**Background**

Small film crews need a six-rotor camera drone with a stabilised gimbal for a full-frame reflex camera. A pilot flies while a second operator frames the shot. Between films the same aircraft lifts survey loads. We plan 50 a year.

**Goals**

- Lift 5 kg under the belly, gimbal and camera included, and hover with it for 10 minutes on four fifths of the battery.
- Weigh 9.8 kg ready to fly with battery, gimbal and camera.
- Turn the camera endlessly in pan, from 25° up to 100° down in tilt, and 25° each way in roll.
- Within 8 s of the command after take-off, nothing outside the gimbal hangs below lens level.
- On level ground the camera clears the floor by 80 mm in any pose.
- Send a live picture to the ground, with separate radio control for pilot and camera operator.
- Show its heading to the pilot at dusk from 100 m.

**Constraints**

- Camera: body 152 × 113.5 × 75 mm, 1.1 kg with a 24 mm lens, held by a 1/4-20 UNC screw.
- Battery: the crews' own 22.2 V, 22 Ah packs, 206 × 91 × 61 mm, 2.5 kg, changed without tools.
- Survey loads bolt to four M4 threads on 153 × 64 mm.
- Width over the turning rotors: 1.5 m at most.
- Landings at 2 g with full payload on a smooth floor.
- Dry weather, 0 to 40 °C.
- A switch on the aircraft must make every drive dead, whatever the flight electronics do.
- Build cost €7,500 without camera and battery, including tooling spread over the first 100 aircraft.

## Design

**Lift first**

I start from the mass with 5 kg aboard. My budget for the aircraft without gimbal and camera comes to about 7.8 kg, so it flies at 12.8 kg, or 125 N. For control in gusts I want twice that from the rotors: 251 N, or 42 N each.

The 1.5 m limit would allow propellers of about 460 mm with 50 mm between tips. They would save an eighth of the hover power, but need longer arms and larger motors. At 400 mm each disc has 0.126 m², and the ideal hover power is 174 W per rotor. At 55% overall efficiency that is 1.9 kW, or 85 A. Four fifths of 22 Ah then lasts 12 minutes, so 400 mm is enough. The motors stand on a 465 mm radius and lean 6° inward. The tips pass each other with about 58 mm to spare, and the rotors span 1.32 m.

Each propeller is a pair of bought carbon blades that fold on a small aluminium hub. The motors are bought 360 rpm/V outrunners that drive them directly.

**Where the battery goes**

A pack under the belly would be easy to reach, but it would push the gimbal down by more than its own 61 mm, and the legs would grow with it. I put it on top under a dome, on a folded tray with two straps. The hatch hooks in at the front and has one thumb screw at the rear, so no tool is needed. Its opening is 96 mm wide for a 91 mm pack, with bays beside it for fingers and plug.

**Plates and arms**

The body is two 3 mm plates, 36 mm apart. The lower one is 6061 aluminium, because the six speed controllers are taped to it and it carries their heat away. It is pocketed to 1.2 mm between the clamps and screw lands. A 40 mm fan at the tail draws air past the controllers. The top plate carries little heat, so it is routed phenolic laminate. Carbon sheet would be stiffer and dearer; the cost aim decides that.

Each arm must hide three motor phases and a lamp lead. A straight carbon tube is simple, but the arm also has to rise by about 65 mm, to keep the propeller further from the camera's view. I use two moulded shells of PA6-GF30 with 1.8 mm walls, split along the widest line so that each draws from its tool, and glued in a lap seam. At 300 of each half a year a tool pays. The gates sit in the end face at the body, where pockets in the arm root hide them.

A 43 N pull at the motor puts 43 × 0.287 = 12.3 N m on the joint between shell and root. That gives about 10 MPa in the shell, and about the same in the root's 3 mm thick spigot. Inboard, a 25 × 1.5 mm aluminium sleeve runs from inside the root into a split clamp between the plates. At the root's bolts it sees 13.5 N m, or 22 MPa.

The dome, hatch, arm roots and pods are sintered PA12. A mould for a 355 mm dome would never pay at 50 a year.

**Legs that leave the picture**

Fixed legs long enough to protect the camera would stand in its view, so the legs swing up. Each has a 22 mm carbon tube and a 450 mm skid, and turns 75° about a pivot 35 mm below the belly.

At 2 g each leg takes 125 N, 122 mm outboard of its pivot: 15 N m. A servo and crank would have to hold that or reach a dead centre exactly. I choose an M4 screw whose bronze nut works a fork on an 11 mm crank. The screw's lead angle is under 4°, so it locks itself. Landing puts 15,300 × cos²37.5° / 11 = 880 N along it, or 117 MPa at its 3.1 mm relief, and a bronze bush takes the thrust. The tube sees 37 MPa where it leaves the knuckle.

Lifting a leg asks 0.5 N m. A 12 mm gearmotor held to 0.43 A gives 0.07 N m. Through the screw at 25% efficiency that becomes 157 N, and on the crank 1.7 N m at mid-stroke, where it is least. The nut travels 16.9 mm, which is 24 turns, or 5.8 s at 250 rpm.

Grit on the screw could jam a leg. A housing open inboard would bare the screw over 37 × 14 mm, so a 1.5 mm wall closes it there and clears the fork by 1.3 mm. Stuck-on plates cover the slots that guide the nut, and silicone stops the hole for the motor's leads. Only the mouth in which the leg swings stays open.

**The gimbal**

Geared axes have play that a long take would show, so all three axes are direct drives. Each has a frameless motor, a magnetic encoder and a pair of preloaded bearings. Pan and roll share one 74 mm joint, which halves the number of different pieces.

- Pan turns about 3 kg at a mean radius of 100 mm. Reaching 90°/s in 0.1 s takes 0.03 × 15.7 = 0.47 N m; the motor is rated at 0.55.
- Roll carries about 2.1 kg. A balance error of 5 mm asks 0.10 N m, and speeding up about as much again, against 0.55.
- Tilt carries about 1.5 kg. The same error asks 0.07 N m, and speeding up about 0.09, against 0.3.

The camera screw sits in a slot, so tilt can be trimmed. Pins stop roll and tilt. Pan has none: a slip ring of 18 ways and one coaxial way carries supply, commands and picture. Leads run inside the pan arm and yoke, under sheet lids, and through the hollow roll shaft.

The structure is milled 6061, since one set-up can hold a bearing seat and its register true. Dowels let the joints come apart and return to line. The gimbal plate rests on top of four silicone dampers, so its weight presses them and doesn't pull at their bonds. Their frame hangs on four tapped bars, whose M4 threads are also the survey-load interface.

**Power, picture and light**

The pack feeds a 300 A power module with a solid-state main switch, then a round board that shares the current among six 40 A controllers. A latching button at the tail works the switch directly. A converter beside the camera turns its picture into a signal for the coaxial way. The pilot has one receiver, the camera operator another. The two front pods carry red lamps, the other four blue, and a white headlight marks the nose.

**Building it**

The arms are bonded and fitted with motors and lamps first. Hub board, controllers and lower clamp halves go on the belly plate, then arms and legs, then the top plate closes the clamps. Avionics, tray and shell follow. The gimbal is built on its own and goes up with four screws; propellers come last. For service the shell lifts off once twelve screws from below are out and its leads are unplugged.

**Check against the brief**

- Payload 5 kg on 153 × 64 mm: met, as hover takes 316 W of each motor's 850. The 251 N for gusts isn't shown: at 55% efficiency it asks 174 × 2^1.5 / 0.55 = 895 W of each motor. A thrust stand must show 58%, or motors and controllers must grow before release.
- Mass 9.8 kg: missed. My estimate is 11.2 kg, of which frame and shell are 1.5, arms 1.1, rotors 1.5, electronics 0.5, legs 0.65, battery 2.5, and gimbal with camera 3.4. Aluminium and nylon in place of carbon are the main cause. Before release, 1.4 kg must come out of the 7.6 kg that is neither camera nor battery, or the crews must accept 11.2 kg, with which lift and hover time are already reckoned.
- Hover 10 minutes: 12 calculated, to be tested.
- Width: met, 1.32 m.
- Camera travel: met, with endless pan, tilt 30° up and 120° down, roll 30° each way.
- Clear view in 8 s: the position is met, with the raised skids 215 mm above the lens axis and the leg housings, the lowest parts outside the gimbal, 150 mm above it. The time is to be tested: 5.8 s at full motor speed, plus the slowing before the ends. A level 24 mm lens that looks straight at a skid's end can still catch it at the top edge of the picture. The crews have yet to say whether that may stay; if not, the skids must be shorter or swing higher.
- Ground clearance: met, about 100 mm with the lens pointing down.
- Battery fit, pack change without tools: met, with a 212 × 96 mm opening for 206 × 91 mm, and hatch, straps and plug worked by hand.
- Camera fit: not shown. The 152 mm body has 157 mm, but I assumed where its lens and screw socket sit, and that leaves 1 mm at the right cheek. It must be tried with the crews' camera, and the cheek moved if it touches.
- Live picture and two radios: provided; range to be tested.
- Heading at dusk: to be tested.
- Landing at 2 g: to be tested; my sums cover only the leg's screw and tube.
- Dry weather, 0 to 40 °C: controller temperature to be tested, and at 0 °C the hover time on a cold pack. The leg drives are shielded as far as the swinging legs allow, but not sealed, so grit is still a risk. A leg that jams would tip the aircraft onto its turning propellers at landing, so the drives must pass a test with grit before release.
- Drive cut-off: missed while the propellers turn. The button and main switch make every drive dead, but a hand must reach 0.48 m inside the propellers' circle to press it, so before release the cut-off must also be made to work from outside that circle. A radio switch in the button's loop could do that. It has still to be worked out how it obeys the ground without the flight controller, yet never drops the aircraft when the signal fails.
- Cost: not costed. Parts, labour and a hundredth of the tooling must be added up against the €7,500 before release. Printed covers, phenolic plates, shared joints and moulds for the arm shells alone serve it.

The model doesn't yet have two changes named above for release: it still has the 11.2 kg build, and a cut-off that works only from inside the propeller circle.

One more point is open: with the legs down, a lens panned sideways passes the leg tubes by under 10 mm. Before release the gimbal must be made to park the camera fore or aft by itself whenever the legs are down, or the tubes must stand further out.

design.py (build123d, millimetres) builds the pieces and their assembly, and ends with product, the parts list, where each made piece names the folder of its shop programs. Its other words: bodies: what moves as one, the first standing still; joins: how the copies of a body hold; joints: a tree, each at 0 in the pose drawn; lifted: off the floor for this move; loops: pins that close a linkage; couples: gears, screws, belts and cables; cables: drawn only; order: each copy with the way it comes from, and how far; show: about six seconds of the product at work; along: threaded on before the wire is fixed; yearly: how many are made in a year; spec: the ratings, loads, sizes and flows of such a product; drives: what moves each axis; tools: tool points with their payload; balances: it walks, flies, swims or balances; tolerances: datums, sizes and fits that matter, by piece. Part 1 of 4:

FILE: design.py
"""Hexacopter camera drone with retracting legs and a three-axis gimbal. Heights count from the underside of the belly plate; the nose points to -y."""
import math

from build123d import *


# ---------------------------------------------------------------- threads and holes
PITCH = {2: 0.4, 2.5: 0.45, 3: 0.5, 4: 0.7}
CLEAR = {2: 2.4, 2.5: 2.9, 3: 3.4, 4: 4.5}
SINK = 2.24  # ISO 10642 head, in diameters
INSERT_D, INSERT_L = 4, 6
LID_T = 1
DOWEL_GRIP, NUT_SHANK_D = 0.02, 4.2
DOWEL_D, DOWEL_L, DOWEL_IN = 3, 8, 4  # pressed so far into one piece, a push fit in the other
DOWEL_TIGHT, DOWEL_EASY, DOWEL_DEPTH = DOWEL_D - DOWEL_GRIP, DOWEL_D + DOWEL_GRIP, DOWEL_L - DOWEL_IN + 1

# ---------------------------------------------------------------- body
ARM_ANGLES = range(0, 360, 60)
BODY_R, PLATE_T, PLATE_GAP = 177.5, 3, 36
DECK = PLATE_T + PLATE_GAP
DECK_TOP = DECK + PLATE_T
SCALLOP_ANGLES, SCALLOP_APEX, SCALLOP_FLANK, SCALLOP_R = (30, 150, 210, 330), 120.5, 39, 35
WALL, EAVES, CROWN = 1.8, 89, 158
DOME_R = (BODY_R**2 + (CROWN - EAVES) ** 2) / (2 * (CROWN - EAVES))
DOME_RINGS, SCALLOP_ENDS, SCALLOP_FADE = (1, 0.93, 0.85, 0.76, 0.67, 0.56, 0.45, 0.3, 0.14), 0.48, 1.35
SHELL_TURN = 30  # the shell lies with its scallops on its own x axis
SHELL_SCREWS = [(sx * x, sy * y) for x, y in ((45.5, 158), (133, 42), (103, 94)) for sx in (1, -1) for sy in (1, -1)]
BOSS_D, BOSS_H = 9, 10
HATCH_W, HATCH_L, HATCH_Y, HATCH_R, HATCH_LEDGE = 104, 220, 10, 10, 4
GRIP_W, GRIP_FRONT, GRIP_BACK, GRIP_H = 50, -105, -62, 6.5
BAY_W, BAY_L, TONGUE_W, TONGUE_HOOK = 148, 88, 30, 3.5  # bays beside the pack for fingers and the plug; a tongue hooks under the front ledge
HATCH_SCREW_Y, HATCH_SEAT_Z, HATCH_BOSS_D, HATCH_BOSS_H, THUMB_SCREW_L = 124, 123, 12, 8.5, 14
EYE_W, EYE_H, EYE_Z, EYE_RIM, BEZEL_W = 84, 34, 34, 3, 6.5
REFLECTOR_BACK, EYE_SCREW_X, EYE_SCREW_Y, EYE_EAR_T = -153, 51, -160, 3.5
VENTS, VENT_W, VENT_H, SWITCH_Z, BUTTON_D, BUTTON_PAD = 7, 3.5, 24, 30, 12, 3.5
INLET_ANGLES, FAN_W, FAN_T, FAN_D, FAN_HOLES, FAN_Y, FAN_Z = (30, 150), 40, 10, 38, 32, 167.5, 64  # air enters past the speed controllers and leaves at the tail
PUCK_X, PUCK_W, PUCK_H, PUCK_Z, MAST_D, FOOT_L, FOOT_W = 119, 48, 16, 142, 14, 42, 30
PANEL_L, PANEL_W, PANEL_Y, PANEL_SCREW_X = 94, 38, 5, 40
BELLY_VENT_Y, BELLY_VENT_L = -25, 26
BELLY_FLOOR, POCKET_CORE_R, BELLY_CORNER, LAND_D = 1.2, 97, 5.5, 9  # the plate is pocketed from above
TOP_R, TOP_SPOKE_W, TOP_SPOKE_R, TOP_HOLE_D, WINDOW_R, WINDOW_D = 122, 54, 162, 116, 104, 22  # the power hub lifts out through the middle

# ---------------------------------------------------------------- inside the body
STANDOFF_H, BOARD_T = 10, 1.6
HUB_D, HUB_Z, HUB_SCREW_R = 96, PLATE_T + STANDOFF_H, 42
ESC_L, ESC_W, ESC_H, ESC_R = 55, 25, 11, 96
ESC_SHIFTS = (8, 0, -8, 8, 0, -8)  # sideways, past the hangers' spacers
LEG_BOARD_L, LEG_BOARD_W, LEG_BOARD_Y, LEG_BOARD_HOLES = 64, 34, 148, (56, 26)
BATTERY_L, BATTERY_W, BATTERY_H, BATTERY_Y = 206, 91, 61, 10
TRAY_T, TRAY_Z, TRAY_LIP, TRAY_BEND_R, TRAY_PLAY, PAD_T, MAT_T = 1.5, DECK_TOP + STANDOFF_H, 16, 2, 0.1, 3, 1
TRAY_POSTS = [(x, BATTERY_Y + y) for x in (-36, 36) for y in (-68, 68)]
TRAY_WINDOWS, STRAP_Y, STRAP_W, STRAP_T, STRAP_EAR = (-50, 0, 50), (-35, 55), 20, 1.2, 5
STRAP_EAR_L, EAR_BERTH = STRAP_W + 8, 4  # leads rise so far beside the ears
KEY_HOLE_D, HANDLE_L, HANDLE_H = 7, 64, 18
BATTERY_Z = TRAY_Z + TRAY_T + PAD_T + MAT_T
BATTERY_TOP, BATTERY_PLUG, PLUG_Z, PLATE_LEAD_D = BATTERY_Z + BATTERY_H, (34, 50, 15), 99, 10
CONTROLLER_AT, VIDEO_AT, POWER_AT, POWER_SIZE = (-74, 0), (77, 0), (0, -112), (56, 26, 14)
RECEIVERS_AT, REGULATORS_AT = [(65, -54), (-65, 54)], [(-65, -54), (65, 54)]
AERIAL_R, AERIAL_FOOT, VIDEO_AERIALS, CONTROL_AERIALS = 148, 14, (60, 120), (0, 300, 180, 240)  # over the arms, away from the pack and from each other
XT60_R, LAMP_SOCKET_R, OUTLET_R, BATTERY_PADS, TERMINAL_H = HUB_D / 2, 31, 41, [(-10, -5), (10, -5)], 7
FAN_OUTLET, TERMINAL_HOLE_D, TERMINAL_PINS = (0, 24.5), 1.5, [(2.54 * i, 2.54 * j) for i in range(-2, 3) for j in range(-2, 3)]
LEG_SOCKETS = {"supply": (8, -11), "signal": (-7, -11), "right": (20, 0), "left": (-20, 0)}
CONTROL_SOCKETS = {"supply": (-27.5, -9.5), "pan": (-15, -19), "roll": (2, -19), "tilt": (18, -19), "pan angle": (5.5, 19.3), "roll angle": (13, 19.3), "tilt angle": (20.5, 19.3),
                   "serial": (-28.5, 11.5), "imu": (-28.5, 2), "camera": (28.5, -9)}

# ---------------------------------------------------------------- arms and pods
MOTOR_R, POD_Z, POD_LEAN, POD_D = 465, 79.5, 6, 56
ARM_Z, ARM_WALL = PLATE_T + PLATE_GAP / 2, 1.8
ARM_ROWS = [  # radius, half width, underside, top, fullness of the upper half
    (172, 28, 10.5, 31.5, 2.2), (200, 24.5, 10, 32, 2.2), (228, 21.5, 10, 32.5, 2.2), (256, 20, 12.5, 35.5, 2.2), (284, 19, 20, 43.5, 2.2), (312, 18.5, 33, 57, 2.2),
    (340, 18, 48, 71, 2.3), (368, 17.5, 61.5, 82.5, 2.6), (396, 17, 71, 89.5, 3.2), (424, 17, 75.5, 91.5, 4), (452, 18, 79, 93, 4)]
COLLAR_W, COLLAR_FACE, COLLAR_TOP, COLLAR_LIP, ROOT_W, ROOT_IN, ROOT_OUT = 60, 178, 34.5, 161, 48, 143, 171
ARM_END, ROOT_SPIGOT, POD_SPIGOT, SPIGOT_WALL, SPIGOT_PLAY, LAP, GLUE = 428, 24, 16, 1.5, 0.2, 1.5, 0.1  # seams under the paint
PEG_D, PEG_L, PEG_R = 2.5, 2.8, (COLLAR_FACE + ROOT_SPIGOT / 2, ARM_END - POD_SPIGOT / 2)  # pegs in both shells lock root and pod against pulling out and twisting
GATE_W, GATE_H, GATE_Z = 8, 1.3, {1: 30.5, -1: 11.5}  # the upper and the lower shell are gated in their end face at the collar
GATE_POCKET_W, GATE_POCKET_H, GATE_POCKET_DEPTH = 10, 1.8, 0.8  # in the collar, behind each shell's wall, for the gate's vestige
SLEEVE_D, SLEEVE_WALL, SLEEVE_IN, SLEEVE_OUT = 25, 1.5, 94, 169
CLAMP_R, CLAMP_L, CLAMP_W, CLAMP_SLIT, ROOT_BOLT_R, BOLT_Y = 104, 8, 44, 1, 152, 18
CLAMP_BOLTS, ROOT_BOLTS, PILLAR_FLATS = [(CLAMP_R, -BOLT_Y), (CLAMP_R, BOLT_Y)], [(ROOT_BOLT_R, -BOLT_Y), (ROOT_BOLT_R, BOLT_Y)], 5.5
FRAME_BOLTS = CLAMP_BOLTS + ROOT_BOLTS
CUP_Z, CUP_FLOOR, CUP_BORE, SEAT_Z, SEAT_TOP = 1.5, 6, 52, 9, 15.5
MOTOR_PCD = 25  # four M3, the usual seat of a 50 mm motor
DUCT_W, DUCT_H, DUCT_END, LAMP_WIRE, LAMP_WIRE_D, LIMITER_D = 13, 4.5, -12.5, (-22, 4.4), 6, 5
LENS_D, LENS_SAG, LENS_FLOOR, LENS_SKIRT = 55, 5.5, -0.5, 4.2
O_RING_D, O_RING_CORD, GROOVE_Z, GROOVE_W = 51.5, 1, CUP_Z + 1.2, 1.6  # squeezed an eighth
CUP_GROOVE_D, LENS_SKIRT_D = O_RING_D + 2 * O_RING_CORD, CUP_BORE - 0.25
PRY_W, PRY_H, PRY_ANGLE = 6, 0.8, 135  # a notch on the inboard side, beside the pod's neck, where a blade lifts the lens off
LAMP_D, LAMP_T, LAMP_HOLES = 38, 1, 28
MOTOR_D, MOTOR_H, PROP_HOLES, PROP_PILOT = 50, 39.5, 12, 4  # two M3 12 apart round a 4 mm pilot
HUB_W, HUB_BASE_T, HUB_BOSS_L, HUB_CAP_T, BLADE_PIVOT, BLADE_ROOT_T = 17, 3.5, 24, 2.5, 22.5, 4
BLADE_POST_D = 6  # bears the blade's 1 kN at full speed
SHIM_D, SHIM_T, DRAG_D, DRAG_H = 15, 0.5, 12, 0.7  # a wave washer presses the blade between two shims with 40 N, for a drag of 30 N mm
BLADE_ROWS = [
    (22.5, 14, 3.6, 0, 3, 0), (28, 14, 3.6, 0, 3, 0), (33, 14.3, 3.6, 0, 2.8, 0), (40, 17, 3.7, 7, 2.1, 0.2), (50, 26, 3.7, 17, 1.3, 0.8), (65, 37, 3.4, 20.2, 0.9, 1.8), (85, 42, 3, 15.7, 0.8, 2.1),
    (110, 40, 2.6, 12.2, 0.8, 2), (140, 34, 2.2, 9.7, 0.8, 1.7), (170, 27, 1.8, 8, 0.8, 1.4), (190, 20, 1.5, 7.2, 0.8, 1), (200, 11, 1.2, 6.8, 0.8, 0.5)]
BLADE_SECTION = [(0, 0, 0), (0.1, 0.62, 0.4), (0.33, 1, 0.94), (0.66, 0.72, 0.86), (1, 0, 0)]  # shares of chord, thickness and camber
PROP_TURNS = (93, 144, 165, 84, 96, 90)

# ---------------------------------------------------------------- legs
PIVOT_X, PIVOT_Z, PIVOT_D, LEG_OFFSET, LEG_L, LEG_SWING = 108.5, -35, 6, 12.5, 425.5, 75
LEG_D, SKID_D, TUBE_WALL, SKID_L, FOOT_D, FOOT_LONG = 22, 16, 1, 450, 25, 60
SOCKET_D, SOCKET_FROM, SOCKET_TO, TUBE_FROM, TUBE_TO = 27, 22, 53.5, 25, 413
TEE_D, TEE_COLLAR_D, TEE_FROM, TEE_COLLAR_L, TEE_CROSS_D, TEE_CROSS_L, TEE_LUG = 26.5, 29, -66, 24, 21, 42, 16.5
TEE_PIN_X, TEE_PIN_D, TEE_PIN_L = -27, 3, 26  # keeps the skid from twisting on the leg
CRANK = 11  # from the pivot to the screw
SCREW_X, NUT_STROKE = PIVOT_X - CRANK, 2 * CRANK * math.tan(math.radians(LEG_SWING / 2))
NUT_Z = PIVOT_Z - NUT_STROKE / 2
NUT_D, NUT_W, JOURNAL_D, FORK_L, FORK_W, FORK_GAP, KNUCKLE_W, KNUCKLE_R = 8, 6.6, 5, 16.5, 13, 6.8, 12.8, 6.5  # for 15 N m, a landing at 2 g on a slick floor
FORK_FLOOR, JOURNAL_PLAY = 5.3, 0.05  # the corners of the fork's gap pass the screw's thread by 0.6
BASE_T, BASE_FROM, BASE_TO, BASE_W = 5, 86, 158, 48
RETRACT_W, CHAMBER_W, CHAMBER_FROM = 20, 14, 90  # the wall inboard of the chamber keeps grit off the screw, and clears the fork by 1.3
SLOT_COVER_W, SLOT_COVER_L, SLOT_COVER_T = 10, 26, 0.5
RETRACT_SEAM_Z, SEAM_W, SEAM_DEPTH, MOTOR_CASE_X, MOTOR_CASE_END, MOTOR_CASE_CHAMFER = -60, 1, 0.4, (88.5, 106.5), -100, 2
CHAMFER_LANES, CHAMFER_DEPTH, CHAMFER_END = (MOTOR_CASE_X[0] - 0.5, MOTOR_CASE_X[1] + 0.5), MOTOR_CASE_CHAMFER + 0.5, RETRACT_SEAM_Z - 4.5
RETRACT_OUTLINE = [(MOTOR_CASE_X[0], -BASE_T), (125, -BASE_T), (125, -28), (118.5, -46), (114, -54), (114, RETRACT_SEAM_Z), (MOTOR_CASE_X[1], RETRACT_SEAM_Z), *[(x, MOTOR_CASE_END) for x in MOTOR_CASE_X[::-1]]]
RETRACT_SCREWS, RETRACT_COUNTERBORES = [(120, -10), (PIVOT_X, -22.5), (107.5, -56), (SCREW_X, -96.5)], (5, 7, 5, 5)
RETRACT_DOWELS = [(105.5, -10), (102.5, -96.5)]
RETRACT_MOUNTS = [(91.5, 6.5), (113, 6.5)]
BEAM_Z, THRUST_Z, THRUST_D, THRUST_H, COUPLING_D, GEARMOTOR_Z, GEARMOTOR_L, SET_SCREW_Z = -15, -52, 13.5, 5, 7, -63, 30, -59.5
END_FLOAT, POCKET_R = 0.2, 1.6  # the screw's upper bearing stands so far from its shoulder and from the housing
MOTOR_LEAD_Z, SPINDLE_END_D, SPINDLE_SEAT_D = GEARMOTOR_Z - GEARMOTOR_L + 6, 3.005, 10.02  # seats of bearing 623, whose outer ring slides
BUSH_D, BUSH_BORE, BUSH_FLANGE_D, BUSH_FLANGE_T, SOCKET_BORE = 8, PIVOT_D + 0.05, 12, 0.5, LEG_D + 0.1  # pressing closes the bush's bore by 0.02
WASHER_D, WASHER_T, WASHER_ROOM = 12, 0.5, 0.8  # DIN 137 B: a wave washer on each side, 1.6 high when free, keeps the leg from rattling
WASHER_Y = CHAMBER_W / 2 - BUSH_FLANGE_T - WASHER_ROOM
COUPLING_BORE, COUPLING_DEPTH, RELIEF_D, RELIEF_Z, LEAD_THREAD_Z = 3, 9, 3.1, THRUST_Z + 1.5, THRUST_Z + 3.5

# ---------------------------------------------------------------- gimbal
HANGERS = [(x, y) for x in (-76.5, 76.5) for y in (-32, 32)]  # four M4, the payload's face
HANGER_W, HANGER_L, FRAME_T, SPIDER_T = 8, 75, 3, 4
DAMPERS = [(x, y) for x in (-89, 89) for y in (-90, 90)]
DAMPER_D, DAMPER_H, DAMPER_THREAD, EAR_R, SPIDER_R, SPIDER_ARM_W = 22, 12, 4.5, 16, 48, 28
SPIDER_Z = -HANGER_L + DAMPER_H
SPIDER_TOP, SPIDER_SLOT_W, SPIDER_SLOT_R = SPIDER_Z + SPIDER_T, 14, (72, 105)
GIMBAL_LEAD, PAYLOAD_PLUG, PAYLOAD_PLUG_AT = (61, 16), (18, 14, 8), (32, 12)
JOINT_D, JOINT_L, HOUSING_FROM, HOUSING_TO, COVER_IN, COVER_STEP = 74, 37, 2, 32, 30.5, 35  # along the joint from the shaft's end
STATOR_D, STATOR_BORE, STATOR_Z, STATOR_L, ROTOR_BORE, BIG_SEAT_Z = 60, 36, 10.5, 14, 26, 3
JOINT_PCD, OUTPUT_PCD, JOINT_MOUNTS, JOINT_LEAD_Y, PILOT = 67, 18, (17, 44), 24.5, 1
JOINT_DOWELS, SHIELD_D, SHIELD_BORE, SHIELD_T, SHIELD_Z = [(-9, -14), (9, 14)], 42, 24, 1, 25  # a steel disc keeps the motor's field off the encoder
MAGNET_D, MAGNET_BORE, MAGNET_H, HEAD_SCREWS, PRELOAD_T = 26, 20, 3, [(17, -5), (17, 5)], 0.5
SLIP_D, SLIP_FLANGE_D, SLIP_PCD, SHAFT_BORE, SLIP_ROOM_D, SLIP_ROOM_Z = 12.5, 25, 19, 9, 13.5, 14.5
OUTPUT_PILOT_D, NECK_PILOT_D, TILT_REGISTER_D = 25.05, 17.05, 46.05
BIG_SEAT_D, TILT_SEAT_D, IDLER_SEAT_D = 37.02, 26.02, 19.04  # bearings 6805 and 6803 lie in retaining compound, and the idler 6800 finds its place in it
BIG_SHAFT_D, MIDDLE_SHAFT_D, SMALL_SHAFT_D = 25.005, 17.005, 10.005  # the journals that they are pressed on
JOURNAL_LIMITS, IDLER_LIMITS = {BIG_SHAFT_D: (25.001, 25.015), MIDDLE_SHAFT_D: (17.001, 17.013), SMALL_SHAFT_D: (10.001, 10.011)}, (10.001, 10.017)  # about k6, and k7 on the hollow idler
PAN_Z = SPIDER_Z - JOINT_L
AXIS_Z, ROLL_Y, TILT_Y = -250, 71, -50
ROLL_RANGE, TILT_UP, TILT_DOWN, STOP_D, STOP_SPARE, ROLL_STOP_R, TILT_STOP_R = 30, 30, 120, 4, 2, 30, 14
STOP_HOLE_D, PIVOT_HOLE_D, ROLL_STOP_DEPTH = STOP_D - DOWEL_GRIP, PIVOT_D - DOWEL_GRIP, 5
PAN_ARM_W, PAN_NOSE_Y, PAN_HEAD_Z, PAN_KNEE_Y, PAN_SLANT, PAN_ARM_T, PAN_FOOT_T, PAN_ARM_WALL = 26, -31, -124, 35, 38, 15, 12, 3
PAN_NOSE_CHAMFER, PAN_TOE_R, PAN_SLOT_W, PAN_SLOT_END, PAN_SLOT_DEPTH = 2.5, 0.5, 8, 10, 1.5
PAN_DUCT, PAN_LID_SCREWS = 18, [(-25, -112), (25, -104), (114, -257)]
BOX_W, BOX_L, BOX_H, BOX_WALL, BOX_FROM = 68, 56, 18.5, 1.6, 96
CONTROL_W, CONTROL_L, CONTROL_Y, CONTROL_Z, CONTROL_HOLES = 63, 45, 3, 5.5, (56, 38)
BOX_SCREWS, BOX_LEAD, BOX_LEAD_D = [(9, -12), (9, 12)], (-1, -21), 9
YOKE_H, BAR_T, BAR_LEFT, BAR_RIGHT, RIGHT_T, LEFT_T, LEFT_BOSS_D, YOKE_SCREW_Z = 24, 16, -114, 82, 8, 10, 36, 7.5
BAR_BACK = ROLL_Y + PILOT
BAR_Y, BAR_LID_SCREWS = BAR_BACK - BAR_T / 2, [(-84, 7.5), (52, -7.5)]
ARM_LID_SCREW, BAR_DUCT, BAR_END, YOKE_DUCT_W, YOKE_LEAD_D, GROMMET_D = (8, 43), 11, 12, 8.5, 8, 10  # the ways pass the leads' plugs
BAR_DOWELS, JOINT_LEAD_D, CHEEK_LEAD_D = [(BAR_Y - 5, -9), (BAR_Y + 5, 9)], 8, 7
TILT_D, TILT_L, TILT_PCD, TILT_OUTPUT_PCD, TILT_SPIGOT_D, TILT_SEAT_Z = 56, 37, 50.5, 11, 46, 1.5  # along the joint from the yoke arm's inner face
TILT_STATOR_D, TILT_STATOR_BORE, TILT_STATOR_Z, TILT_ROTOR_BORE, TILT_REAR_Z = 44, 26, 14, 18, 29.5
RING_FRONT, RING_T, RING_D, RING_BORE, RING_FOOT_W, TAB_W, TAB_TOP = -84, 8, 82, 69, 68, 20, 71  # heights on the cradle count from the lens axis
IMU_BOX_X, IMU_BOX_T, IMU_BOX_TOP, IMU_BOX_BOTTOM, CHEEK_T = (-107, -69), 18, 16, -21, 6
IMU_W, IMU_L, IMU_AT, IMU_HOLES, IMU_FLOOR, IMU_SOCKET_X = 23, 24, (-85.5, -2.5), 17, 6, -4
# The cradle takes a full-frame reflex body of 152 x 113.5 x 75, and is balanced for it with this lens and the video converter; the camera screw's slot trims tilt.
CAMERA_X, CAMERA_Y, CAMERA_BOTTOM, CAMERA_TOP, PRISM_TOP, SHOE_TOP, GLASS_D, GLASS_FRONT = (-89, 63), (-55, 4), -43, 37, 66, 70.5, 66, -150
CONVERTER, CONVERTER_Y, CONVERTER_Z, LEFT_CHEEK_BACK = (14, 44, 30), -21, -2.5, -16
CAMERA_BASE_T, RIGHT_CHEEK_X, NECK_D, TRIPOD_Y, BRIDGE_W = 5, 64, 36, -30, 14
CRADLE_SCREWS = [(-26, RING_FRONT + RING_T / 2), (26, RING_FRONT + RING_T / 2), (RIGHT_CHEEK_X + CHEEK_T / 2, TILT_Y - 14), (RIGHT_CHEEK_X + CHEEK_T / 2, TILT_Y + 14)]
LEFT_CHEEK_SCREWS, BRIDGE_SCREWS, IMU_LID_SCREWS = [(-77, -13), (-77, 8)], [(0, 51), (0, 59)], [(-103, -16), (-103, 11)]
RING_DOWELS, LEFT_CHEEK_DOWELS = [(x, RING_FRONT + RING_T / 2) for x in (-18, 18)], [(-70, -9), (-80, 13)]
RIGHT_CHEEK_DOWELS = [(RIGHT_CHEEK_X + CHEEK_T / 2, TILT_Y + y) for y in (-8, 8)]

RISE, HANG = (Align.CENTER, Align.CENTER, Align.MIN), (Align.CENTER, Align.CENTER, Align.MAX)
UP, DOWN, RIGHT, LEFT, AFT, FORE = (0, 0, 1), (0, 0, -1), (1, 0, 0), (-1, 0, 0), (0, 1, 0), (0, -1, 0)


# ================================================================ features
def polar(r, angle):
    return r * math.cos(math.radians(angle)), r * math.sin(math.radians(angle))


def turned_by(point, angle):
    (c, s), (x, y) = polar(1, angle), point
    return x * c - y * s, x * s + y * c


def bolt_circle(d, count, first=45):
    return [polar(d / 2, first + k * 360 / count) for k in range(count)]


def corners(w, h):
    return [(x * w / 2, y * h / 2) for x in (-1, 1) for y in (-1, 1)]


def spots(points, level, out=UP):
    """Places on the face at that level which looks toward out; the points give the two other coordinates."""
    axis = [abs(v) for v in out].index(1)
    return [Plane((*p[:axis], level, *p[axis:]), z_dir=out).location for p in points]


def drilled(places, d, depth):
    with Locations(*places):
        Cylinder(d / 2, depth, align=HANG, mode=Mode.SUBTRACT)


def tapped(places, size, depth, blind=True):
    drilled(places, size, depth)
    if blind:
        drilled(places, size - PITCH[size], depth + 2 * PITCH[size])


def countersunk(places, size, depth):
    drilled(places, CLEAR[size], depth)
    with Locations(*places):
        Cone(size / 2, SINK * size / 2, (SINK - 1) * size / 2, align=HANG, mode=Mode.SUBTRACT)


def rounds(*rows, mode=Mode.ADD):
    """Steps about z, each as diameter, from, to."""
    for d, low, high in rows:
        with Locations((0, 0, low)):
            Cylinder(d / 2, high - low, align=RISE, mode=mode)


def block(x, y, z, mode=Mode.ADD):
    with Locations((sum(x) / 2, sum(y) / 2, sum(z) / 2)):
        Box(abs(x[1] - x[0]), abs(y[1] - y[0]), abs(z[1] - z[0]), mode=mode)


def across(width):
    return -width / 2, width / 2


def rims(part, *rows):
    """The round edges about z, each named by diameter and height."""
    return [e for e in part.edges().filter_by(GeomType.CIRCLE) for d, z in rows if abs(2 * e.radius - d) < 0.005 and (e.arc_center - Vector(0, 0, z)).length < 0.005]


def ring(outer, bore, height):
    with BuildPart() as part:
        rounds((outer, 0, height))
        rounds((bore, 0, height), mode=Mode.SUBTRACT)
    return part.part


# ================================================================ body
def dome_height(r, sunk=0):
    return CROWN - DOME_R + math.sqrt((DOME_R - sunk) ** 2 - r * r)


def dome(sunk):
    """The cap of the dome's sphere, so far under the skin."""
    with BuildPart() as part:
        with BuildSketch(Plane.XZ):
            with Locations((0, CROWN - DOME_R)):
                Circle(DOME_R - sunk)
            with Locations((0, EAVES - 10)):
                Rectangle(BODY_R, CROWN, align=Align.MIN, mode=Mode.INTERSECT)
        revolve(axis=Axis.Z)
    return part.part.rotate(Axis.Z, 20)


def scallop_points(inset):
    """A scallop on the x axis from corner to corner, as radius and angle."""
    cos, sin = polar(1, SCALLOP_FLANK)
    apex, r = SCALLOP_APEX - inset / cos, SCALLOP_R + inset
    corner = cos * (math.sqrt((BODY_R - inset) ** 2 - (apex * cos) ** 2) - apex * sin)
    depth = lambda v: apex + r / cos - math.sqrt(r * r - v * v) if abs(v) < r * sin else apex + abs(v) * sin / cos
    return [(math.hypot(depth(v), v), math.degrees(math.atan2(v, depth(v)))) for v in (corner * k / 5 for k in range(-5, 6))]


def shell_section(share, inset):
    """The shell's outline where the dome has that share of its radius; the scallops fade out toward the crown."""
    rim = BODY_R - inset
    r, fade = rim * share, max((share - SCALLOP_ENDS) / (1 - SCALLOP_ENDS), 0) ** SCALLOP_FADE
    z, points, edges = dome_height(r, inset), scallop_points(inset), []
    for angle, following in zip(SCALLOP_ANGLES, (*SCALLOP_ANGLES[1:], SCALLOP_ANGLES[0] + 360)):
        edges.append(Edge.make_spline([Vector(*polar(r - (rim - base) * fade, angle + t), z) for base, t in points], parameters=list(range(len(points)))))
        edges.append(Edge.make_three_point_arc(*[(*polar(r, a), z) for a in (angle + points[-1][1], (angle + following) / 2, following + points[0][1])]))
    return Wire(edges)


def shell_body(inset, bottom):
    sections = [shell_section(share, inset) for share in DOME_RINGS]
    return Solid.make_loft(sections).fuse(Solid.extrude(Face(sections[0]), (0, 0, bottom - dome_height(BODY_R - inset, inset))))


def eye(grow, y):
    """The headlight's almond, on a plane across the nose."""
    w, h = EYE_W / 2 + 1.5 * grow, EYE_H / 2 + grow
    with BuildSketch(Plane.XZ.offset(-y)) as almond:
        with BuildLine():
            ThreePointArc((-w, EYE_Z), (0, EYE_Z + h), (w, EYE_Z))
            ThreePointArc((w, EYE_Z), (0, EYE_Z - h), (-w, EYE_Z))
        make_face()
    return almond.sketch


def hatch_outline(grow):
    with BuildSketch() as outline:
        with Locations((0, HATCH_Y)):
            RectangleRounded(HATCH_W + 2 * grow, HATCH_L + 2 * grow, HATCH_R + grow)
            RectangleRounded(BAY_W + 2 * grow, BAY_L + 2 * grow, HATCH_R + grow)
        if grow > -HATCH_LEDGE:
            with Locations((0, HATCH_SCREW_Y - 1)):
                RectangleRounded(16 + 2 * grow, 16 + 2 * grow, 4 + grow)
    return outline.sketch


def vents(plane, pitch, height):
    with BuildSketch(plane) as row:
        with GridLocations(pitch, 0, VENTS, 1):
            SlotOverall(height, VENT_W, rotation=90)
    return row.sketch


HATCH_FRONT, HATCH_BACK = (HATCH_Y + y for y in across(HATCH_L))
FAN_SCREWS = [(x, FAN_Z + z) for x, z in corners(FAN_HOLES, FAN_HOLES)]


def make_shell():
    skin, room = shell_body(0, PLATE_T), shell_body(WALL, 0)
    with BuildPart() as ledge:
        extrude(hatch_outline(4), CROWN)
        add(dome(WALL / 2), mode=Mode.INTERSECT)
        add(dome(2.5 * WALL), mode=Mode.SUBTRACT)
    with BuildPart() as rebate:
        extrude(hatch_outline(0.3), CROWN + 1)
        add(dome(WALL + 0.5), mode=Mode.SUBTRACT)
    with BuildPart() as hatch_seat:
        block(across(20), (HATCH_BACK - HATCH_LEDGE - 1, HATCH_SCREW_Y + 14), (HATCH_SEAT_Z - INSERT_L - 4, CROWN))
        add(dome(WALL * 0.7), mode=Mode.INTERSECT)
    with BuildPart() as bosses:
        for x, y in SHELL_SCREWS:
            outward = math.degrees(math.atan2(y, x))
            if abs(y) < 150:
                middle = min(SCALLOP_ANGLES, key=lambda a: abs(a - outward % 360))
                outward = middle + math.copysign(SCALLOP_FLANK, middle - outward % 360)
            with BuildSketch(Plane.XY.offset(PLATE_T + 0.01)):
                SlotCenterPoint(Vector(x, y) + Vector(polar(8, outward)), (x, y), BOSS_D)
            extrude(amount=BOSS_H)
        with Locations(*spots([(-EYE_SCREW_X, EYE_Z), (EYE_SCREW_X, EYE_Z)], EYE_SCREW_Y, AFT)):
            Cylinder(3.5, 15, align=HANG)
        with Locations(*spots([(0, SWITCH_Z)], BODY_R - BUTTON_PAD, AFT)):
            Cylinder(BUTTON_D - 2, BUTTON_PAD, align=RISE)
        block(across(FAN_W + 1), (FAN_Y, BODY_R), [FAN_Z + z for z in across(FAN_W + 1)])
        with Locations(*spots([(0, FAN_Z)], FAN_Y, AFT)):
            Cylinder(FAN_D / 2, BODY_R - FAN_Y, align=RISE, mode=Mode.SUBTRACT)
        with BuildSketch():
            add(Face(shell_section(1, WALL / 2)).moved(Pos(0, 0, -dome_height(BODY_R - WALL / 2, WALL / 2))))
        extrude(amount=EAVES, mode=Mode.INTERSECT)
    with BuildPart() as shell:
        add(skin)
        add(room, mode=Mode.SUBTRACT)
        add(ledge.part)
        add(hatch_seat.part)
        add(bosses.part)
        add(rebate.part, mode=Mode.SUBTRACT)
        extrude(hatch_outline(-HATCH_LEDGE), CROWN + 1, mode=Mode.SUBTRACT)
        drilled(spots([(0, HATCH_SCREW_Y)], CROWN), HATCH_BOSS_D + 1.5, CROWN - HATCH_SEAT_Z)
        drilled(spots([(0, HATCH_SCREW_Y)], HATCH_SEAT_Z), INSERT_D, INSERT_L + 2)
        drilled(spots(SHELL_SCREWS, PLATE_T, DOWN), INSERT_D, INSERT_L + 2)
        with PolarLocations(BODY_R, len(ARM_ANGLES)):
            Box(30, COLLAR_W + 1.6, COLLAR_TOP + 0.8, align=RISE, mode=Mode.SUBTRACT)
        extrude(eye(0.2, -BODY_R - 1), -14, mode=Mode.SUBTRACT)
        drilled(spots([(-EYE_SCREW_X, EYE_Z), (EYE_SCREW_X, EYE_Z)], EYE_SCREW_Y, AFT), 2.3, 7.5)
        drilled(spots([(PUCK_X, 0)], CROWN), MAST_D - 3.6, 45)
        drilled(spots([(0, SWITCH_Z)], BODY_R + 1, AFT), BUTTON_D + 0.3, 6)
        drilled(spots(FAN_SCREWS, FAN_Y, FORE), 2.3, 7.5)
        tail = Plane((0, BODY_R + 1, FAN_Z), x_dir=RIGHT, z_dir=FORE)
        with BuildSketch(tail):
            add(vents(Plane.XY, VENT_W + 1.5, FAN_W))
            Circle(FAN_D / 2 - 0.5, mode=Mode.INTERSECT)
        extrude(amount=5, mode=Mode.SUBTRACT)
        for angle in INLET_ANGLES:
            extrude(vents(Plane((*polar(SCALLOP_APEX, angle), ARM_Z), x_dir=(*polar(1, angle + 90), 0), z_dir=(*polar(1, angle), 0)), VENT_W + 2.5, VENT_H), 22, mode=Mode.SUBTRACT)
    with BuildPart() as laid:
        add(shell.part, rotation=(0, 0, -SHELL_TURN))
    return laid.part


def make_hatch():
    with BuildPart() as grip:
        with BuildSketch():
            with Locations((0, (GRIP_FRONT + GRIP_BACK) / 2)):
                RectangleRounded(GRIP_W, GRIP_BACK - GRIP_FRONT, 3)
        extrude(amount=CROWN + GRIP_H)
        add(dome(-GRIP_H), mode=Mode.INTERSECT)
        add(dome(-0.4), mode=Mode.SUBTRACT)
    opening = HATCH_FRONT + HATCH_LEDGE
    with BuildPart() as tongue:
        block(across(TONGUE_W), (opening - TONGUE_HOOK, opening + 1), (EAVES, CROWN))
        add(dome(2.5 * WALL + 0.4), mode=Mode.INTERSECT)
        block(across(TONGUE_W), (opening + 0.5, opening + 5), (EAVES, CROWN))
        add(dome(WALL), mode=Mode.INTERSECT)
        add(dome(4 * WALL), mode=Mode.SUBTRACT)
    with BuildPart() as hatch:
        extrude(hatch_outline(0), CROWN + 1)
        add(dome(-0.5), mode=Mode.INTERSECT)
        add(dome(WALL + 0.2), mode=Mode.SUBTRACT)
        add(grip.part)
        add(tongue.part)
        with Locations((0, HATCH_SCREW_Y, HATCH_SEAT_Z)):
            Cylinder(HATCH_BOSS_D / 2, HATCH_BOSS_H, align=RISE)
            Cylinder(CLEAR[3] / 2, HATCH_BOSS_H, align=RISE, mode=Mode.SUBTRACT)
    return hatch.part


def make_antenna_foot():
    with BuildPart() as foot:
        with BuildSketch():
            with Locations((PUCK_X + 4, 0)):
                RectangleRounded(FOOT_L, FOOT_W, 6)
        extrude(amount=CROWN)
        add(dome(-2.6), mode=Mode.INTERSECT)
        with Locations((PUCK_X, 0, PUCK_Z)):
            Cylinder(MAST_D / 2, 25, align=HANG)
            Cylinder(MAST_D - 2, 2, align=HANG)
        add(dome(-0.15), mode=Mode.SUBTRACT)
        with Locations((PUCK_X, 0, PUCK_Z)):
            Cylinder(MAST_D / 2 - 2, 19, align=HANG)
        drilled(spots([(PUCK_X, 0)], PUCK_Z), 6, 25)
    return foot.part


def make_headlight_lens():
    with BuildPart() as flange:
        extrude(eye(EYE_RIM, -BODY_R), -15)
        rounds((2 * (BODY_R - WALL), 0, EAVES), mode=Mode.INTERSECT)
    with BuildPart() as lens:
        extrude(eye(-BEZEL_W - 0.2, -BODY_R - 1), -15)
        rounds((2 * BODY_R, 0, EAVES), mode=Mode.INTERSECT)
        add(flange.part)
        rounds((2 * (BODY_R - WALL - 1.2), 0, EAVES), mode=Mode.SUBTRACT)
    return lens.part


def make_headlight_bezel():
    with BuildPart() as bezel:
        extrude(eye(0, -BODY_R - 2), -15)
        extrude(eye(-BEZEL_W, -BODY_R - 2), -15, mode=Mode.SUBTRACT)
        rounds((2 * BODY_R + 1.2, 0, EAVES), mode=Mode.INTERSECT)
        rounds((2 * (BODY_R - WALL), 0, EAVES), mode=Mode.SUBTRACT)
    return bezel.part


def make_reflector():
    with BuildPart() as reflector:
        extrude(eye(EYE_RIM - 1, -BODY_R), -(BODY_R + REFLECTOR_BACK))
        rounds((2 * (BODY_R - WALL - 1.2), 0, EAVES), mode=Mode.INTERSECT)
        with BuildSketch(Plane.XZ.offset(-EYE_SCREW_Y)):
            with Locations((0, EYE_Z)):
                SlotCenterToCenter(2 * EYE_SCREW_X, 9)
        extrude(amount=-EYE_EAR_T)
        loft([eye(-6, -BODY_R + 2), eye(-7, -BODY_R + 9)], mode=Mode.SUBTRACT)
        loft([eye(-7, -BODY_R + 8.9), eye(-9, EYE_SCREW_Y - 1)], mode=Mode.SUBTRACT)
        drilled(spots([(0, EYE_Z)], REFLECTOR_BACK, AFT), LAMP_HOLES - 7, 9)
        block((-7, 7), (REFLECTOR_BACK - 4, REFLECTOR_BACK), (EYE_Z - 22, EYE_Z), Mode.SUBTRACT)
        drilled(spots([(-EYE_SCREW_X, EYE_Z), (EYE_SCREW_X, EYE_Z)], EYE_SCREW_Y + EYE_EAR_T, AFT), 3.2, EYE_EAR_T)
        drilled(spots([(-LAMP_HOLES / 2, EYE_Z), (LAMP_HOLES / 2, EYE_Z)], REFLECTOR_BACK, AFT), 1.8, 6.5)
    return reflector.part


def arm_bolts(angles, bolts=FRAME_BOLTS):
    return [turned_by(p, a) for a in angles for p in bolts]


LEG_ANGLES = (0, 180)
PLAIN_ANGLES = [a for a in ARM_ANGLES if a not in LEG_ANGLES]
HUB_POSTS = bolt_circle(2 * HUB_SCREW_R, 3, 60)
LEG_BOARD_POSTS = [(x, LEG_BOARD_Y + y) for x, y in corners(*LEG_BOARD_HOLES)]
PANEL_SCREWS = [(-PANEL_SCREW_X, PANEL_Y + 8), (PANEL_SCREW_X, PANEL_Y + 8)]
LEG_LEAD = (BASE_FROM - 6, 5)
LEG_LEADS = [turned_by(LEG_LEAD, a) for a in LEG_ANGLES]


def belly_pocket():
    """Lands stay under the clamps, the roots and the shell's wall, and round each hole"""
    flank = lambda x: (x, x * math.tan(math.radians(30)) - ROOT_W / 2 / math.cos(math.radians(30)))
    with BuildSketch(Plane.XY.offset(BELLY_FLOOR)) as pocket:
        Circle(POCKET_CORE_R)
        for angles, side in ((SCALLOP_ANGLES, [flank(75), flank(126)]), ((90, 270), [flank(75), flank(134), (150, 38), (170.5, 38)])):
            with BuildSketch(mode=Mode.PRIVATE) as bay:
                Polygon(*[(x, -y) for x, y in side], *side[::-1], align=None)
                fillet(bay.vertices(), BELLY_CORNER)
            for angle in angles:
                add(bay.sketch, rotation=angle)
        with PolarLocations((CLAMP_R + ROOT_IN) / 2 + 3, len(ARM_ANGLES)):
            RectangleRounded(ROOT_IN - CLAMP_R - 4, 2 * BOLT_Y, BELLY_CORNER)
        with Locations(*HUB_POSTS, *LEG_BOARD_POSTS, *HANGERS, *PANEL_SCREWS):
            Circle(LAND_D / 2, mode=Mode.SUBTRACT)
        with Locations(GIMBAL_LEAD, *LEG_LEADS):
            Circle(PLATE_LEAD_D / 2 + 2, mode=Mode.SUBTRACT)
    return pocket.sketch


def make_belly_plate():
    """The speed controllers' heat sink."""
    cos, sin = polar(1, SCALLOP_FLANK)
    with BuildSketch() as scallop:
        Polygon((SCALLOP_APEX, 0), (SCALLOP_APEX + 100 * sin, -100 * cos), (SCALLOP_APEX + 100 * sin, 100 * cos), align=None)
        fillet(scallop.vertices().sort_by(Axis.X)[0], SCALLOP_R)
    with BuildSketch() as notch:
        with Locations((COLLAR_LIP + 19.5, 0)):
            RectangleRounded(40, COLLAR_W + 1.6, 3.5)
    with BuildPart() as plate:
        with BuildSketch():
            Circle(BODY_R)
            for angle in SCALLOP_ANGLES:
                add(scallop.sketch, rotation=angle, mode=Mode.SUBTRACT)
            for angle in ARM_ANGLES:
                add(notch.sketch, rotation=angle, mode=Mode.SUBTRACT)
            with Locations((0, BELLY_VENT_Y)):
                SlotOverall(BELLY_VENT_L, 5, mode=Mode.SUBTRACT)
            with Locations((0, PANEL_Y)):
                RectangleRounded(PANEL_L - 34, PANEL_W - 12, 6, mode=Mode.SUBTRACT)
        extrude(amount=PLATE_T)
        extrude(belly_pocket(), PLATE_T, dir=UP, mode=Mode.SUBTRACT)
        countersunk(spots(arm_bolts(PLAIN_ANGLES) + HUB_POSTS + LEG_BOARD_POSTS, 0, DOWN), 3, PLATE_T)
        drilled(spots(arm_bolts(LEG_ANGLES) + SHELL_SCREWS + HANGERS, 0, DOWN), CLEAR[3], PLATE_T)
        drilled(spots(PANEL_SCREWS, 0, DOWN), NUT_SHANK_D, PLATE_T)
        drilled(spots([GIMBAL_LEAD] + LEG_LEADS, 0, DOWN), PLATE_LEAD_D, PLATE_T)
    return plate.part


def make_belly_panel():
    with BuildPart() as panel:
        with BuildSketch():
            with Locations((0, PANEL_Y)):
                RectangleRounded(PANEL_L, PANEL_W, 3)
        extrude(amount=-PLATE_T)
        countersunk(spots(PANEL_SCREWS, -PLATE_T, DOWN), 3, PLATE_T)
    return panel.part


def make_top_plate():
    with BuildPart() as plate:
        with BuildSketch() as outline:
            Circle(TOP_R)
            with PolarLocations(TOP_SPOKE_R / 2, len(ARM_ANGLES)):
                RectangleRounded(TOP_SPOKE_R, TOP_SPOKE_W, 6)
            fillet([v for v in outline.vertices() if abs(math.hypot(v.X, v.Y) - TOP_R) < 0.01 and abs(v.Y) > 1], 8)
            Circle(TOP_HOLE_D / 2, mode=Mode.SUBTRACT)
            with Locations(*[polar(WINDOW_R, a) for a in (*SCALLOP_ANGLES, 90)]):
                Circle(WINDOW_D / 2, mode=Mode.SUBTRACT)
        extrude(amount=PLATE_T)
        drilled(spots(arm_bolts(ARM_ANGLES) + TRAY_POSTS + HANGERS, PLATE_T), CLEAR[3], PLATE_T)
    return plate.part


TRAY_L = BATTERY_L + 2 * (TRAY_PLAY + PAD_T + TRAY_T)
TRAY_SCREWS = [(x, y - BATTERY_Y) for x, y in TRAY_POSTS]
KEY_HOLES = [(x, y - BATTERY_Y) for x, y in arm_bolts((60, 120), CLAMP_BOLTS) if abs(x) < BATTERY_W / 2]  # over the two clamp bolts that the tray covers


def make_battery_tray():
    with BuildPart() as tray:
        with BuildSketch(Plane.YZ):
            RectangleRounded(TRAY_L, 3 * TRAY_LIP, TRAY_BEND_R + TRAY_T, align=(Align.CENTER, Align.MIN))
            with Locations((0, TRAY_T)):
                RectangleRounded(TRAY_L - 2 * TRAY_T, 3 * TRAY_LIP, TRAY_BEND_R, align=(Align.CENTER, Align.MIN), mode=Mode.SUBTRACT)
            Rectangle(TRAY_L, 2 * TRAY_LIP, mode=Mode.INTERSECT)
        extrude(amount=BATTERY_W / 2, both=True)
        with BuildSketch():
            with Locations(*[(0, y - BATTERY_Y) for y in STRAP_Y]):
                RectangleRounded(BATTERY_W + 2 * STRAP_EAR, STRAP_EAR_L, 2)
        extrude(amount=TRAY_T)
        with BuildSketch():
            with Locations(*[(x, y - BATTERY_Y) for x in across(BATTERY_W + 2) for y in STRAP_Y]):
                SlotCenterToCenter(STRAP_W, 2, rotation=90)
        extrude(amount=TRAY_T, mode=Mode.SUBTRACT)
        drilled(spots([(0, y) for y in TRAY_WINDOWS], TRAY_T), 42, TRAY_T)
        drilled(spots(TRAY_SCREWS, TRAY_T), CLEAR[3], TRAY_T)
        drilled(spots(KEY_HOLES, TRAY_T), KEY_HOLE_D, TRAY_T)
    return tray.part


# ================================================================ arms, pods and propellers
POD = Pos(MOTOR_R, 0, POD_Z) * Rot(0, -POD_LEAN, 0)
MOTOR_SCREWS = bolt_circle(MOTOR_PCD, 4)
LAMP_SCREWS = [(0, -LAMP_HOLES / 2), (0, LAMP_HOLES / 2)]


def arm_arc(row, side, wall=0, lift=0):
    """Half of the arm's section, over its widest line (side 1) or under it, so far inside the skin."""
    x, half, low, high, full = row
    half, mid, rise = half - wall, (low + high) / 2 + side * lift, (high - low) / 2 - wall * 1.08 - lift
    n, points = full if side > 0 else (full + 4) / 2.8, []
    for k in range(11):
        c, s = polar(1, 18 * k)
        reach = (abs(c) ** n + abs(s) ** n) ** (-1 / n)
        points.append(Vector(x, half * reach * c, mid + side * rise * reach * s))
    return Edge.make_spline(points, tangents=[(0, 0, side * rise / 3), (0, 0, -side * rise / 3)], parameters=list(range(11)), scale=False)


def arm_body(wall, start, end):
    with BuildPart() as body:
        add(Solid.make_loft([Wire([arm_arc(row, 1, wall), arm_arc(row, -1, wall)]) for row in ARM_ROWS]))
        block((start, end), across(2 * COLLAR_W), (0, 2 * POD_Z), Mode.INTERSECT)
    return body.part


def arm_half_section(row, side):
    """The lower half carries a lip, which lies in a rebate of the upper half."""
    x, half, low, high, _ = row
    outer, inner = arm_arc(row, side, 0, GLUE / 2), arm_arc(row, side, ARM_WALL, (LAP + GLUE) * (side > 0))
    step, mid = half - ARM_WALL / 2 + side * GLUE / 2, (low + high) / 2
    lap = [(step, mid + side * GLUE / 2), (step, mid + LAP + GLUE * (side > 0))] + [(half - ARM_WALL, mid + LAP)] * (side < 0)
    seams = [Wire.make_polygon([outer @ t, *[(x, hand * y, z) for y, z in lap], inner @ t], close=False) for t, hand in ((0, 1), (1, -1))]
    return Wire([outer, *seams[1].edges(), inner, *seams[0].edges()])


def pegs(side, play=0):
    """The two pegs that stand on the inside of one shell; with play, their holes."""
    with BuildPart() as studs:
        for r in PEG_R:
            before, after = next(rows for rows in zip(ARM_ROWS, ARM_ROWS[1:]) if rows[1][0] > r)
            level = 3 if side > 0 else 2
            skin = before[level] + (after[level] - before[level]) * (r - before[0]) / (after[0] - before[0])
            with Locations(*spots([(r, 0)], skin - side * ARM_WALL / 2, (0, 0, -side))):
                Cylinder(PEG_D / 2 + play, PEG_L + (2 * SPIGOT_WALL if play else 0), align=RISE)
    return studs.part


def arm_half(side):
    with BuildPart() as half:
        add(Solid.make_loft([arm_half_section(row, side) for row in ARM_ROWS]))
        block((COLLAR_FACE + GLUE, ARM_END), across(2 * COLLAR_W), (0, 2 * POD_Z), Mode.INTERSECT)
        add(pegs(side))
    return half.part


def make_arm_top():
    return arm_half(1)


def make_arm_bottom():
    return arm_half(-1)

def make_arm_root():
    spigot, room = (arm_body(ARM_WALL + SPIGOT_PLAY + wall, start, COLLAR_FACE + ROOT_SPIGOT + wall) for wall, start in ((0, COLLAR_FACE - 1), (2 * SPIGOT_WALL, COLLAR_FACE + 1)))
    with BuildPart() as root:
        with BuildSketch():
            with Locations((COLLAR_LIP, 0)):
                RectangleRounded(COLLAR_FACE - COLLAR_LIP, COLLAR_W, 3, align=(Align.MIN, Align.CENTER))
        extrude(amount=COLLAR_TOP)
        block((COLLAR_LIP, COLLAR_FACE - 3), across(COLLAR_W - 5), (2.5, COLLAR_TOP - 2.5), Mode.SUBTRACT)
        block((ROOT_IN, ROOT_OUT), across(SLEEVE_D + 5), (PLATE_T, DECK))
        block((ROOT_OUT, COLLAR_FACE - 1), across(SLEEVE_D + 5), (1, COLLAR_TOP - 1))
        with BuildSketch(Plane.XY.offset(PLATE_T)), Locations((ROOT_BOLT_R, 0)):
            SlotOverall(ROOT_W, 12, rotation=90)
        extrude(amount=PLATE_GAP)
        add(spigot)
        add(room, mode=Mode.SUBTRACT)
        drilled(spots([(0, ARM_Z)], ROOT_IN, LEFT), SLEEVE_D + 0.3, SLEEVE_OUT - ROOT_IN)
        with BuildSketch(Plane.YZ.offset(ROOT_IN)), Locations((0, ARM_Z)):
            SlotOverall(18, 10)
        extrude(amount=COLLAR_FACE - ROOT_IN + 2, mode=Mode.SUBTRACT)
        with BuildSketch(Plane.XY.offset(PLATE_T)), Locations(*ROOT_BOLTS):
            RegularPolygon(PILLAR_FLATS / 2 + 0.15, 6, major_radius=False)
        extrude(amount=PLATE_GAP, mode=Mode.SUBTRACT)
        add([pegs(side, SPIGOT_PLAY) for side in (1, -1)], mode=Mode.SUBTRACT)
        with BuildSketch(Plane.YZ.offset(COLLAR_FACE)), Locations(*[(0, z) for z in GATE_Z.values()]):
            SlotOverall(GATE_POCKET_W, GATE_POCKET_H)
        extrude(amount=-GATE_POCKET_DEPTH, mode=Mode.SUBTRACT)
    return root.part


def make_motor_pod():
    neck, spigot = arm_body(0, ARM_END, MOTOR_R), arm_body(ARM_WALL + SPIGOT_PLAY, ARM_END - POD_SPIGOT, ARM_END + 2)
    room = arm_body(ARM_WALL + SPIGOT_PLAY + SPIGOT_WALL, ARM_END - POD_SPIGOT - 1, MOTOR_R - POD_D / 2 - 4)
    with BuildPart() as pod:
        add([neck, spigot])
        with Locations(POD):
            rounds((POD_D + 0.5, -10, SEAT_Z + 0.5), (MOTOR_D + 2, SEAT_TOP - 0.5, 30), mode=Mode.SUBTRACT)
            rounds((POD_D, SEAT_Z, SEAT_TOP))
            block((-POD_D / 2 - 1, -POD_D / 2 + 3), across(POD_D / 3), (SEAT_Z + 0.2, SEAT_TOP - 1))
        add([room, *[pegs(side, SPIGOT_PLAY) for side in (1, -1)]], mode=Mode.SUBTRACT)
        with Locations(POD):
            drilled(spots(MOTOR_SCREWS, SEAT_TOP), LIMITER_D + 0.2, SEAT_TOP - SEAT_Z)
            drilled(spots([(0, 0)], SEAT_TOP), 12, SEAT_TOP - SEAT_Z)
            drilled(spots(LAMP_SCREWS, SEAT_Z, DOWN), 3, 1.5)
            block((-POD_D / 2 - 7, DUCT_END), across(DUCT_W), (SEAT_Z - 0.5, SEAT_Z + DUCT_H), Mode.SUBTRACT)
            block((-21, DUCT_END), across(DUCT_W), (SEAT_Z, SEAT_TOP + 1), Mode.SUBTRACT)
    return pod.part


def make_arm_sleeve():
    return ring(SLEEVE_D, SLEEVE_D - 2 * SLEEVE_WALL, SLEEVE_OUT - SLEEVE_IN)


def clamp_half(threaded):
    """Lies with the tube's axis on z"""
    with BuildPart() as clamp:
        with BuildSketch():
            with Locations((0, -CLAMP_SLIT / 2)):
                RectangleRounded(CLAMP_W, (PLATE_GAP - CLAMP_SLIT) / 2, 1, align=(Align.CENTER, Align.MAX))
            Circle(SLEEVE_D / 2, mode=Mode.SUBTRACT)
        extrude(amount=CLAMP_L / 2, both=True)
        drilled(spots([(-BOLT_Y, 0), (BOLT_Y, 0)], -PLATE_GAP / 2, FORE), 3 if threaded else CLEAR[3], PLATE_GAP / 2)
    return clamp.part


def make_clamp_saddle():
    return clamp_half(threaded=True)


def make_clamp_cap():
    return clamp_half(threaded=False)


def make_lamp_cup():
    with BuildPart() as cup:
        rounds((POD_D, CUP_Z, SEAT_Z))
        rounds((CUP_BORE, CUP_Z, CUP_FLOOR), (CUP_GROOVE_D, GROOVE_Z, GROOVE_Z + GROOVE_W), mode=Mode.SUBTRACT)
        chamfer(rims(cup, (CUP_BORE, CUP_Z), (POD_D, CUP_Z), (POD_D, SEAT_Z)), 0.4)
        countersunk(spots(MOTOR_SCREWS, CUP_FLOOR, DOWN), 3, SEAT_Z - CUP_FLOOR)
        tapped(spots(LAMP_SCREWS, CUP_FLOOR, DOWN), 2, SEAT_Z - CUP_FLOOR, blind=False)
        drilled(spots([LAMP_WIRE], CUP_FLOOR, DOWN), LAMP_WIRE_D, SEAT_Z - CUP_FLOOR)
        with Locations(Rot(0, 0, PRY_ANGLE)):
            block((CUP_BORE / 2 - 1, POD_D), across(PRY_W), (CUP_Z, CUP_Z + PRY_H), Mode.SUBTRACT)
    return cup.part


def make_lamp_lens():
    skirt, top = LENS_SKIRT_D / 2, CUP_Z + LENS_SKIRT
    with BuildPart() as lens:
        with BuildSketch(Plane.XZ):
            with BuildLine():
                Polyline((0, -LENS_SAG), (0, LENS_FLOOR), (skirt - 1.3, LENS_FLOOR), (skirt - 1.3, top), (skirt - 0.4, top), (skirt, top - 1.2), (skirt, CUP_Z), (LENS_D / 2, CUP_Z), (LENS_D / 2, LENS_FLOOR))
                TangentArc((0, -LENS_SAG), (LENS_D / 2, LENS_FLOOR), tangent=(1, 0))
            make_face()
        revolve(axis=Axis.Z)
    return lens.part


def make_lamp_board():
    with BuildPart() as board:
        rounds((LAMP_D, 0, LAMP_T))
        drilled(spots(LAMP_SCREWS, LAMP_T), 2.4, LAMP_T)
    return board.part


HUB_SCREWS = [(-PROP_HOLES / 2, 0), (PROP_HOLES / 2, 0)]
BLADE_SCREWS = [(-BLADE_PIVOT, 0), (BLADE_PIVOT, 0)]
BLADE_Z = HUB_BASE_T + SHIM_T
DRAG_Z = BLADE_Z + BLADE_ROOT_T + SHIM_T
HUB_BOSS_TOP = DRAG_Z + DRAG_H


def make_hub_base():
    with BuildPart() as hub:
        with BuildSketch():
            SlotCenterToCenter(2 * BLADE_PIVOT, HUB_W)
        extrude(amount=HUB_BASE_T)
        block(across(HUB_BOSS_L), across(HUB_W), (0, HUB_BOSS_TOP))
        with Locations(*BLADE_SCREWS):
            Cylinder(BLADE_POST_D / 2, HUB_BOSS_TOP, align=RISE)
        drilled(spots([(0, 0)], HUB_BOSS_TOP), PROP_PILOT, HUB_BOSS_TOP)
        drilled(spots(HUB_SCREWS, HUB_BOSS_TOP), CLEAR[3], HUB_BOSS_TOP)
        tapped(spots(BLADE_SCREWS, HUB_BOSS_TOP), 3, HUB_BOSS_TOP, blind=False)
    return hub.part


def make_hub_cap():
    with BuildPart() as cap:
        with BuildSketch():
            SlotCenterToCenter(2 * BLADE_PIVOT, HUB_W)
        extrude(amount=HUB_CAP_T)
        drilled(spots(HUB_SCREWS + BLADE_SCREWS, HUB_CAP_T), CLEAR[3], HUB_CAP_T)
    return cap.part


def blade_line(row, hand):
    """The section's mean line, from the leading edge; a blade of hand 1 turns counter-clockwise."""
    r, chord, _, angle, _, camber = row
    points = [turned_by((chord * (0.5 - share) - (chord - BLADE_ROWS[0][1]) * 0.1, camber * bow), angle) for share, _, bow in BLADE_SECTION]
    return [Vector(r, hand * ahead, rise) for ahead, rise in points]


def blade_section(row, hand):
    thick, land = row[2], row[4]
    top, under = ([point + Vector(0, 0, side * (land + (thick - land) * full) / 2) for point, (_, full, _) in zip(blade_line(row, hand), BLADE_SECTION)] for side in (1, -1))
    return Wire([Edge.make_spline(top, parameters=[0, 1, 2, 3, 4]), Edge.make_line(top[-1], under[-1]), Edge.make_spline(under[::-1], parameters=[0, 1, 2, 3, 4]), Edge.make_line(under[0], top[0])])


def make_blade(hand):
    with BuildPart() as blade:
        add(Solid.make_loft([blade_section(row, hand) for row in BLADE_ROWS]))
        with Locations((BLADE_PIVOT, 0)):
            Cylinder(HUB_W / 2, BLADE_ROOT_T)
            Cylinder(BLADE_POST_D / 2 + 0.03, BLADE_ROOT_T, mode=Mode.SUBTRACT)
    return blade.part


# ================================================================ legs
def make_leg_base():
    with BuildPart() as base:
        with BuildSketch():
            with Locations(((BASE_FROM + BASE_TO) / 2, 0)):
                RectangleRounded(BASE_TO - BASE_FROM, BASE_W, 6)
            with Locations((139, 0)):
                RectangleRounded(22, 22, 5, mode=Mode.SUBTRACT)
        extrude(amount=-BASE_T)
        drilled(spots(FRAME_BOLTS, -BASE_T, DOWN), CLEAR[3], BASE_T)
        drilled(spots(FRAME_BOLTS, -BASE_T, DOWN), 6.5, 3)
        drilled(spots([(SCREW_X, 0)], -BASE_T, DOWN), SPINDLE_SEAT_D, 4 + 2 * END_FLOAT)
        drilled(spots([(SCREW_X, 0)], -BASE_T, DOWN), 7.5, BASE_T)
        countersunk(spots([(x, side * y) for x, y in RETRACT_MOUNTS for side in (1, -1)], 0), 3, BASE_T)
    return base.part
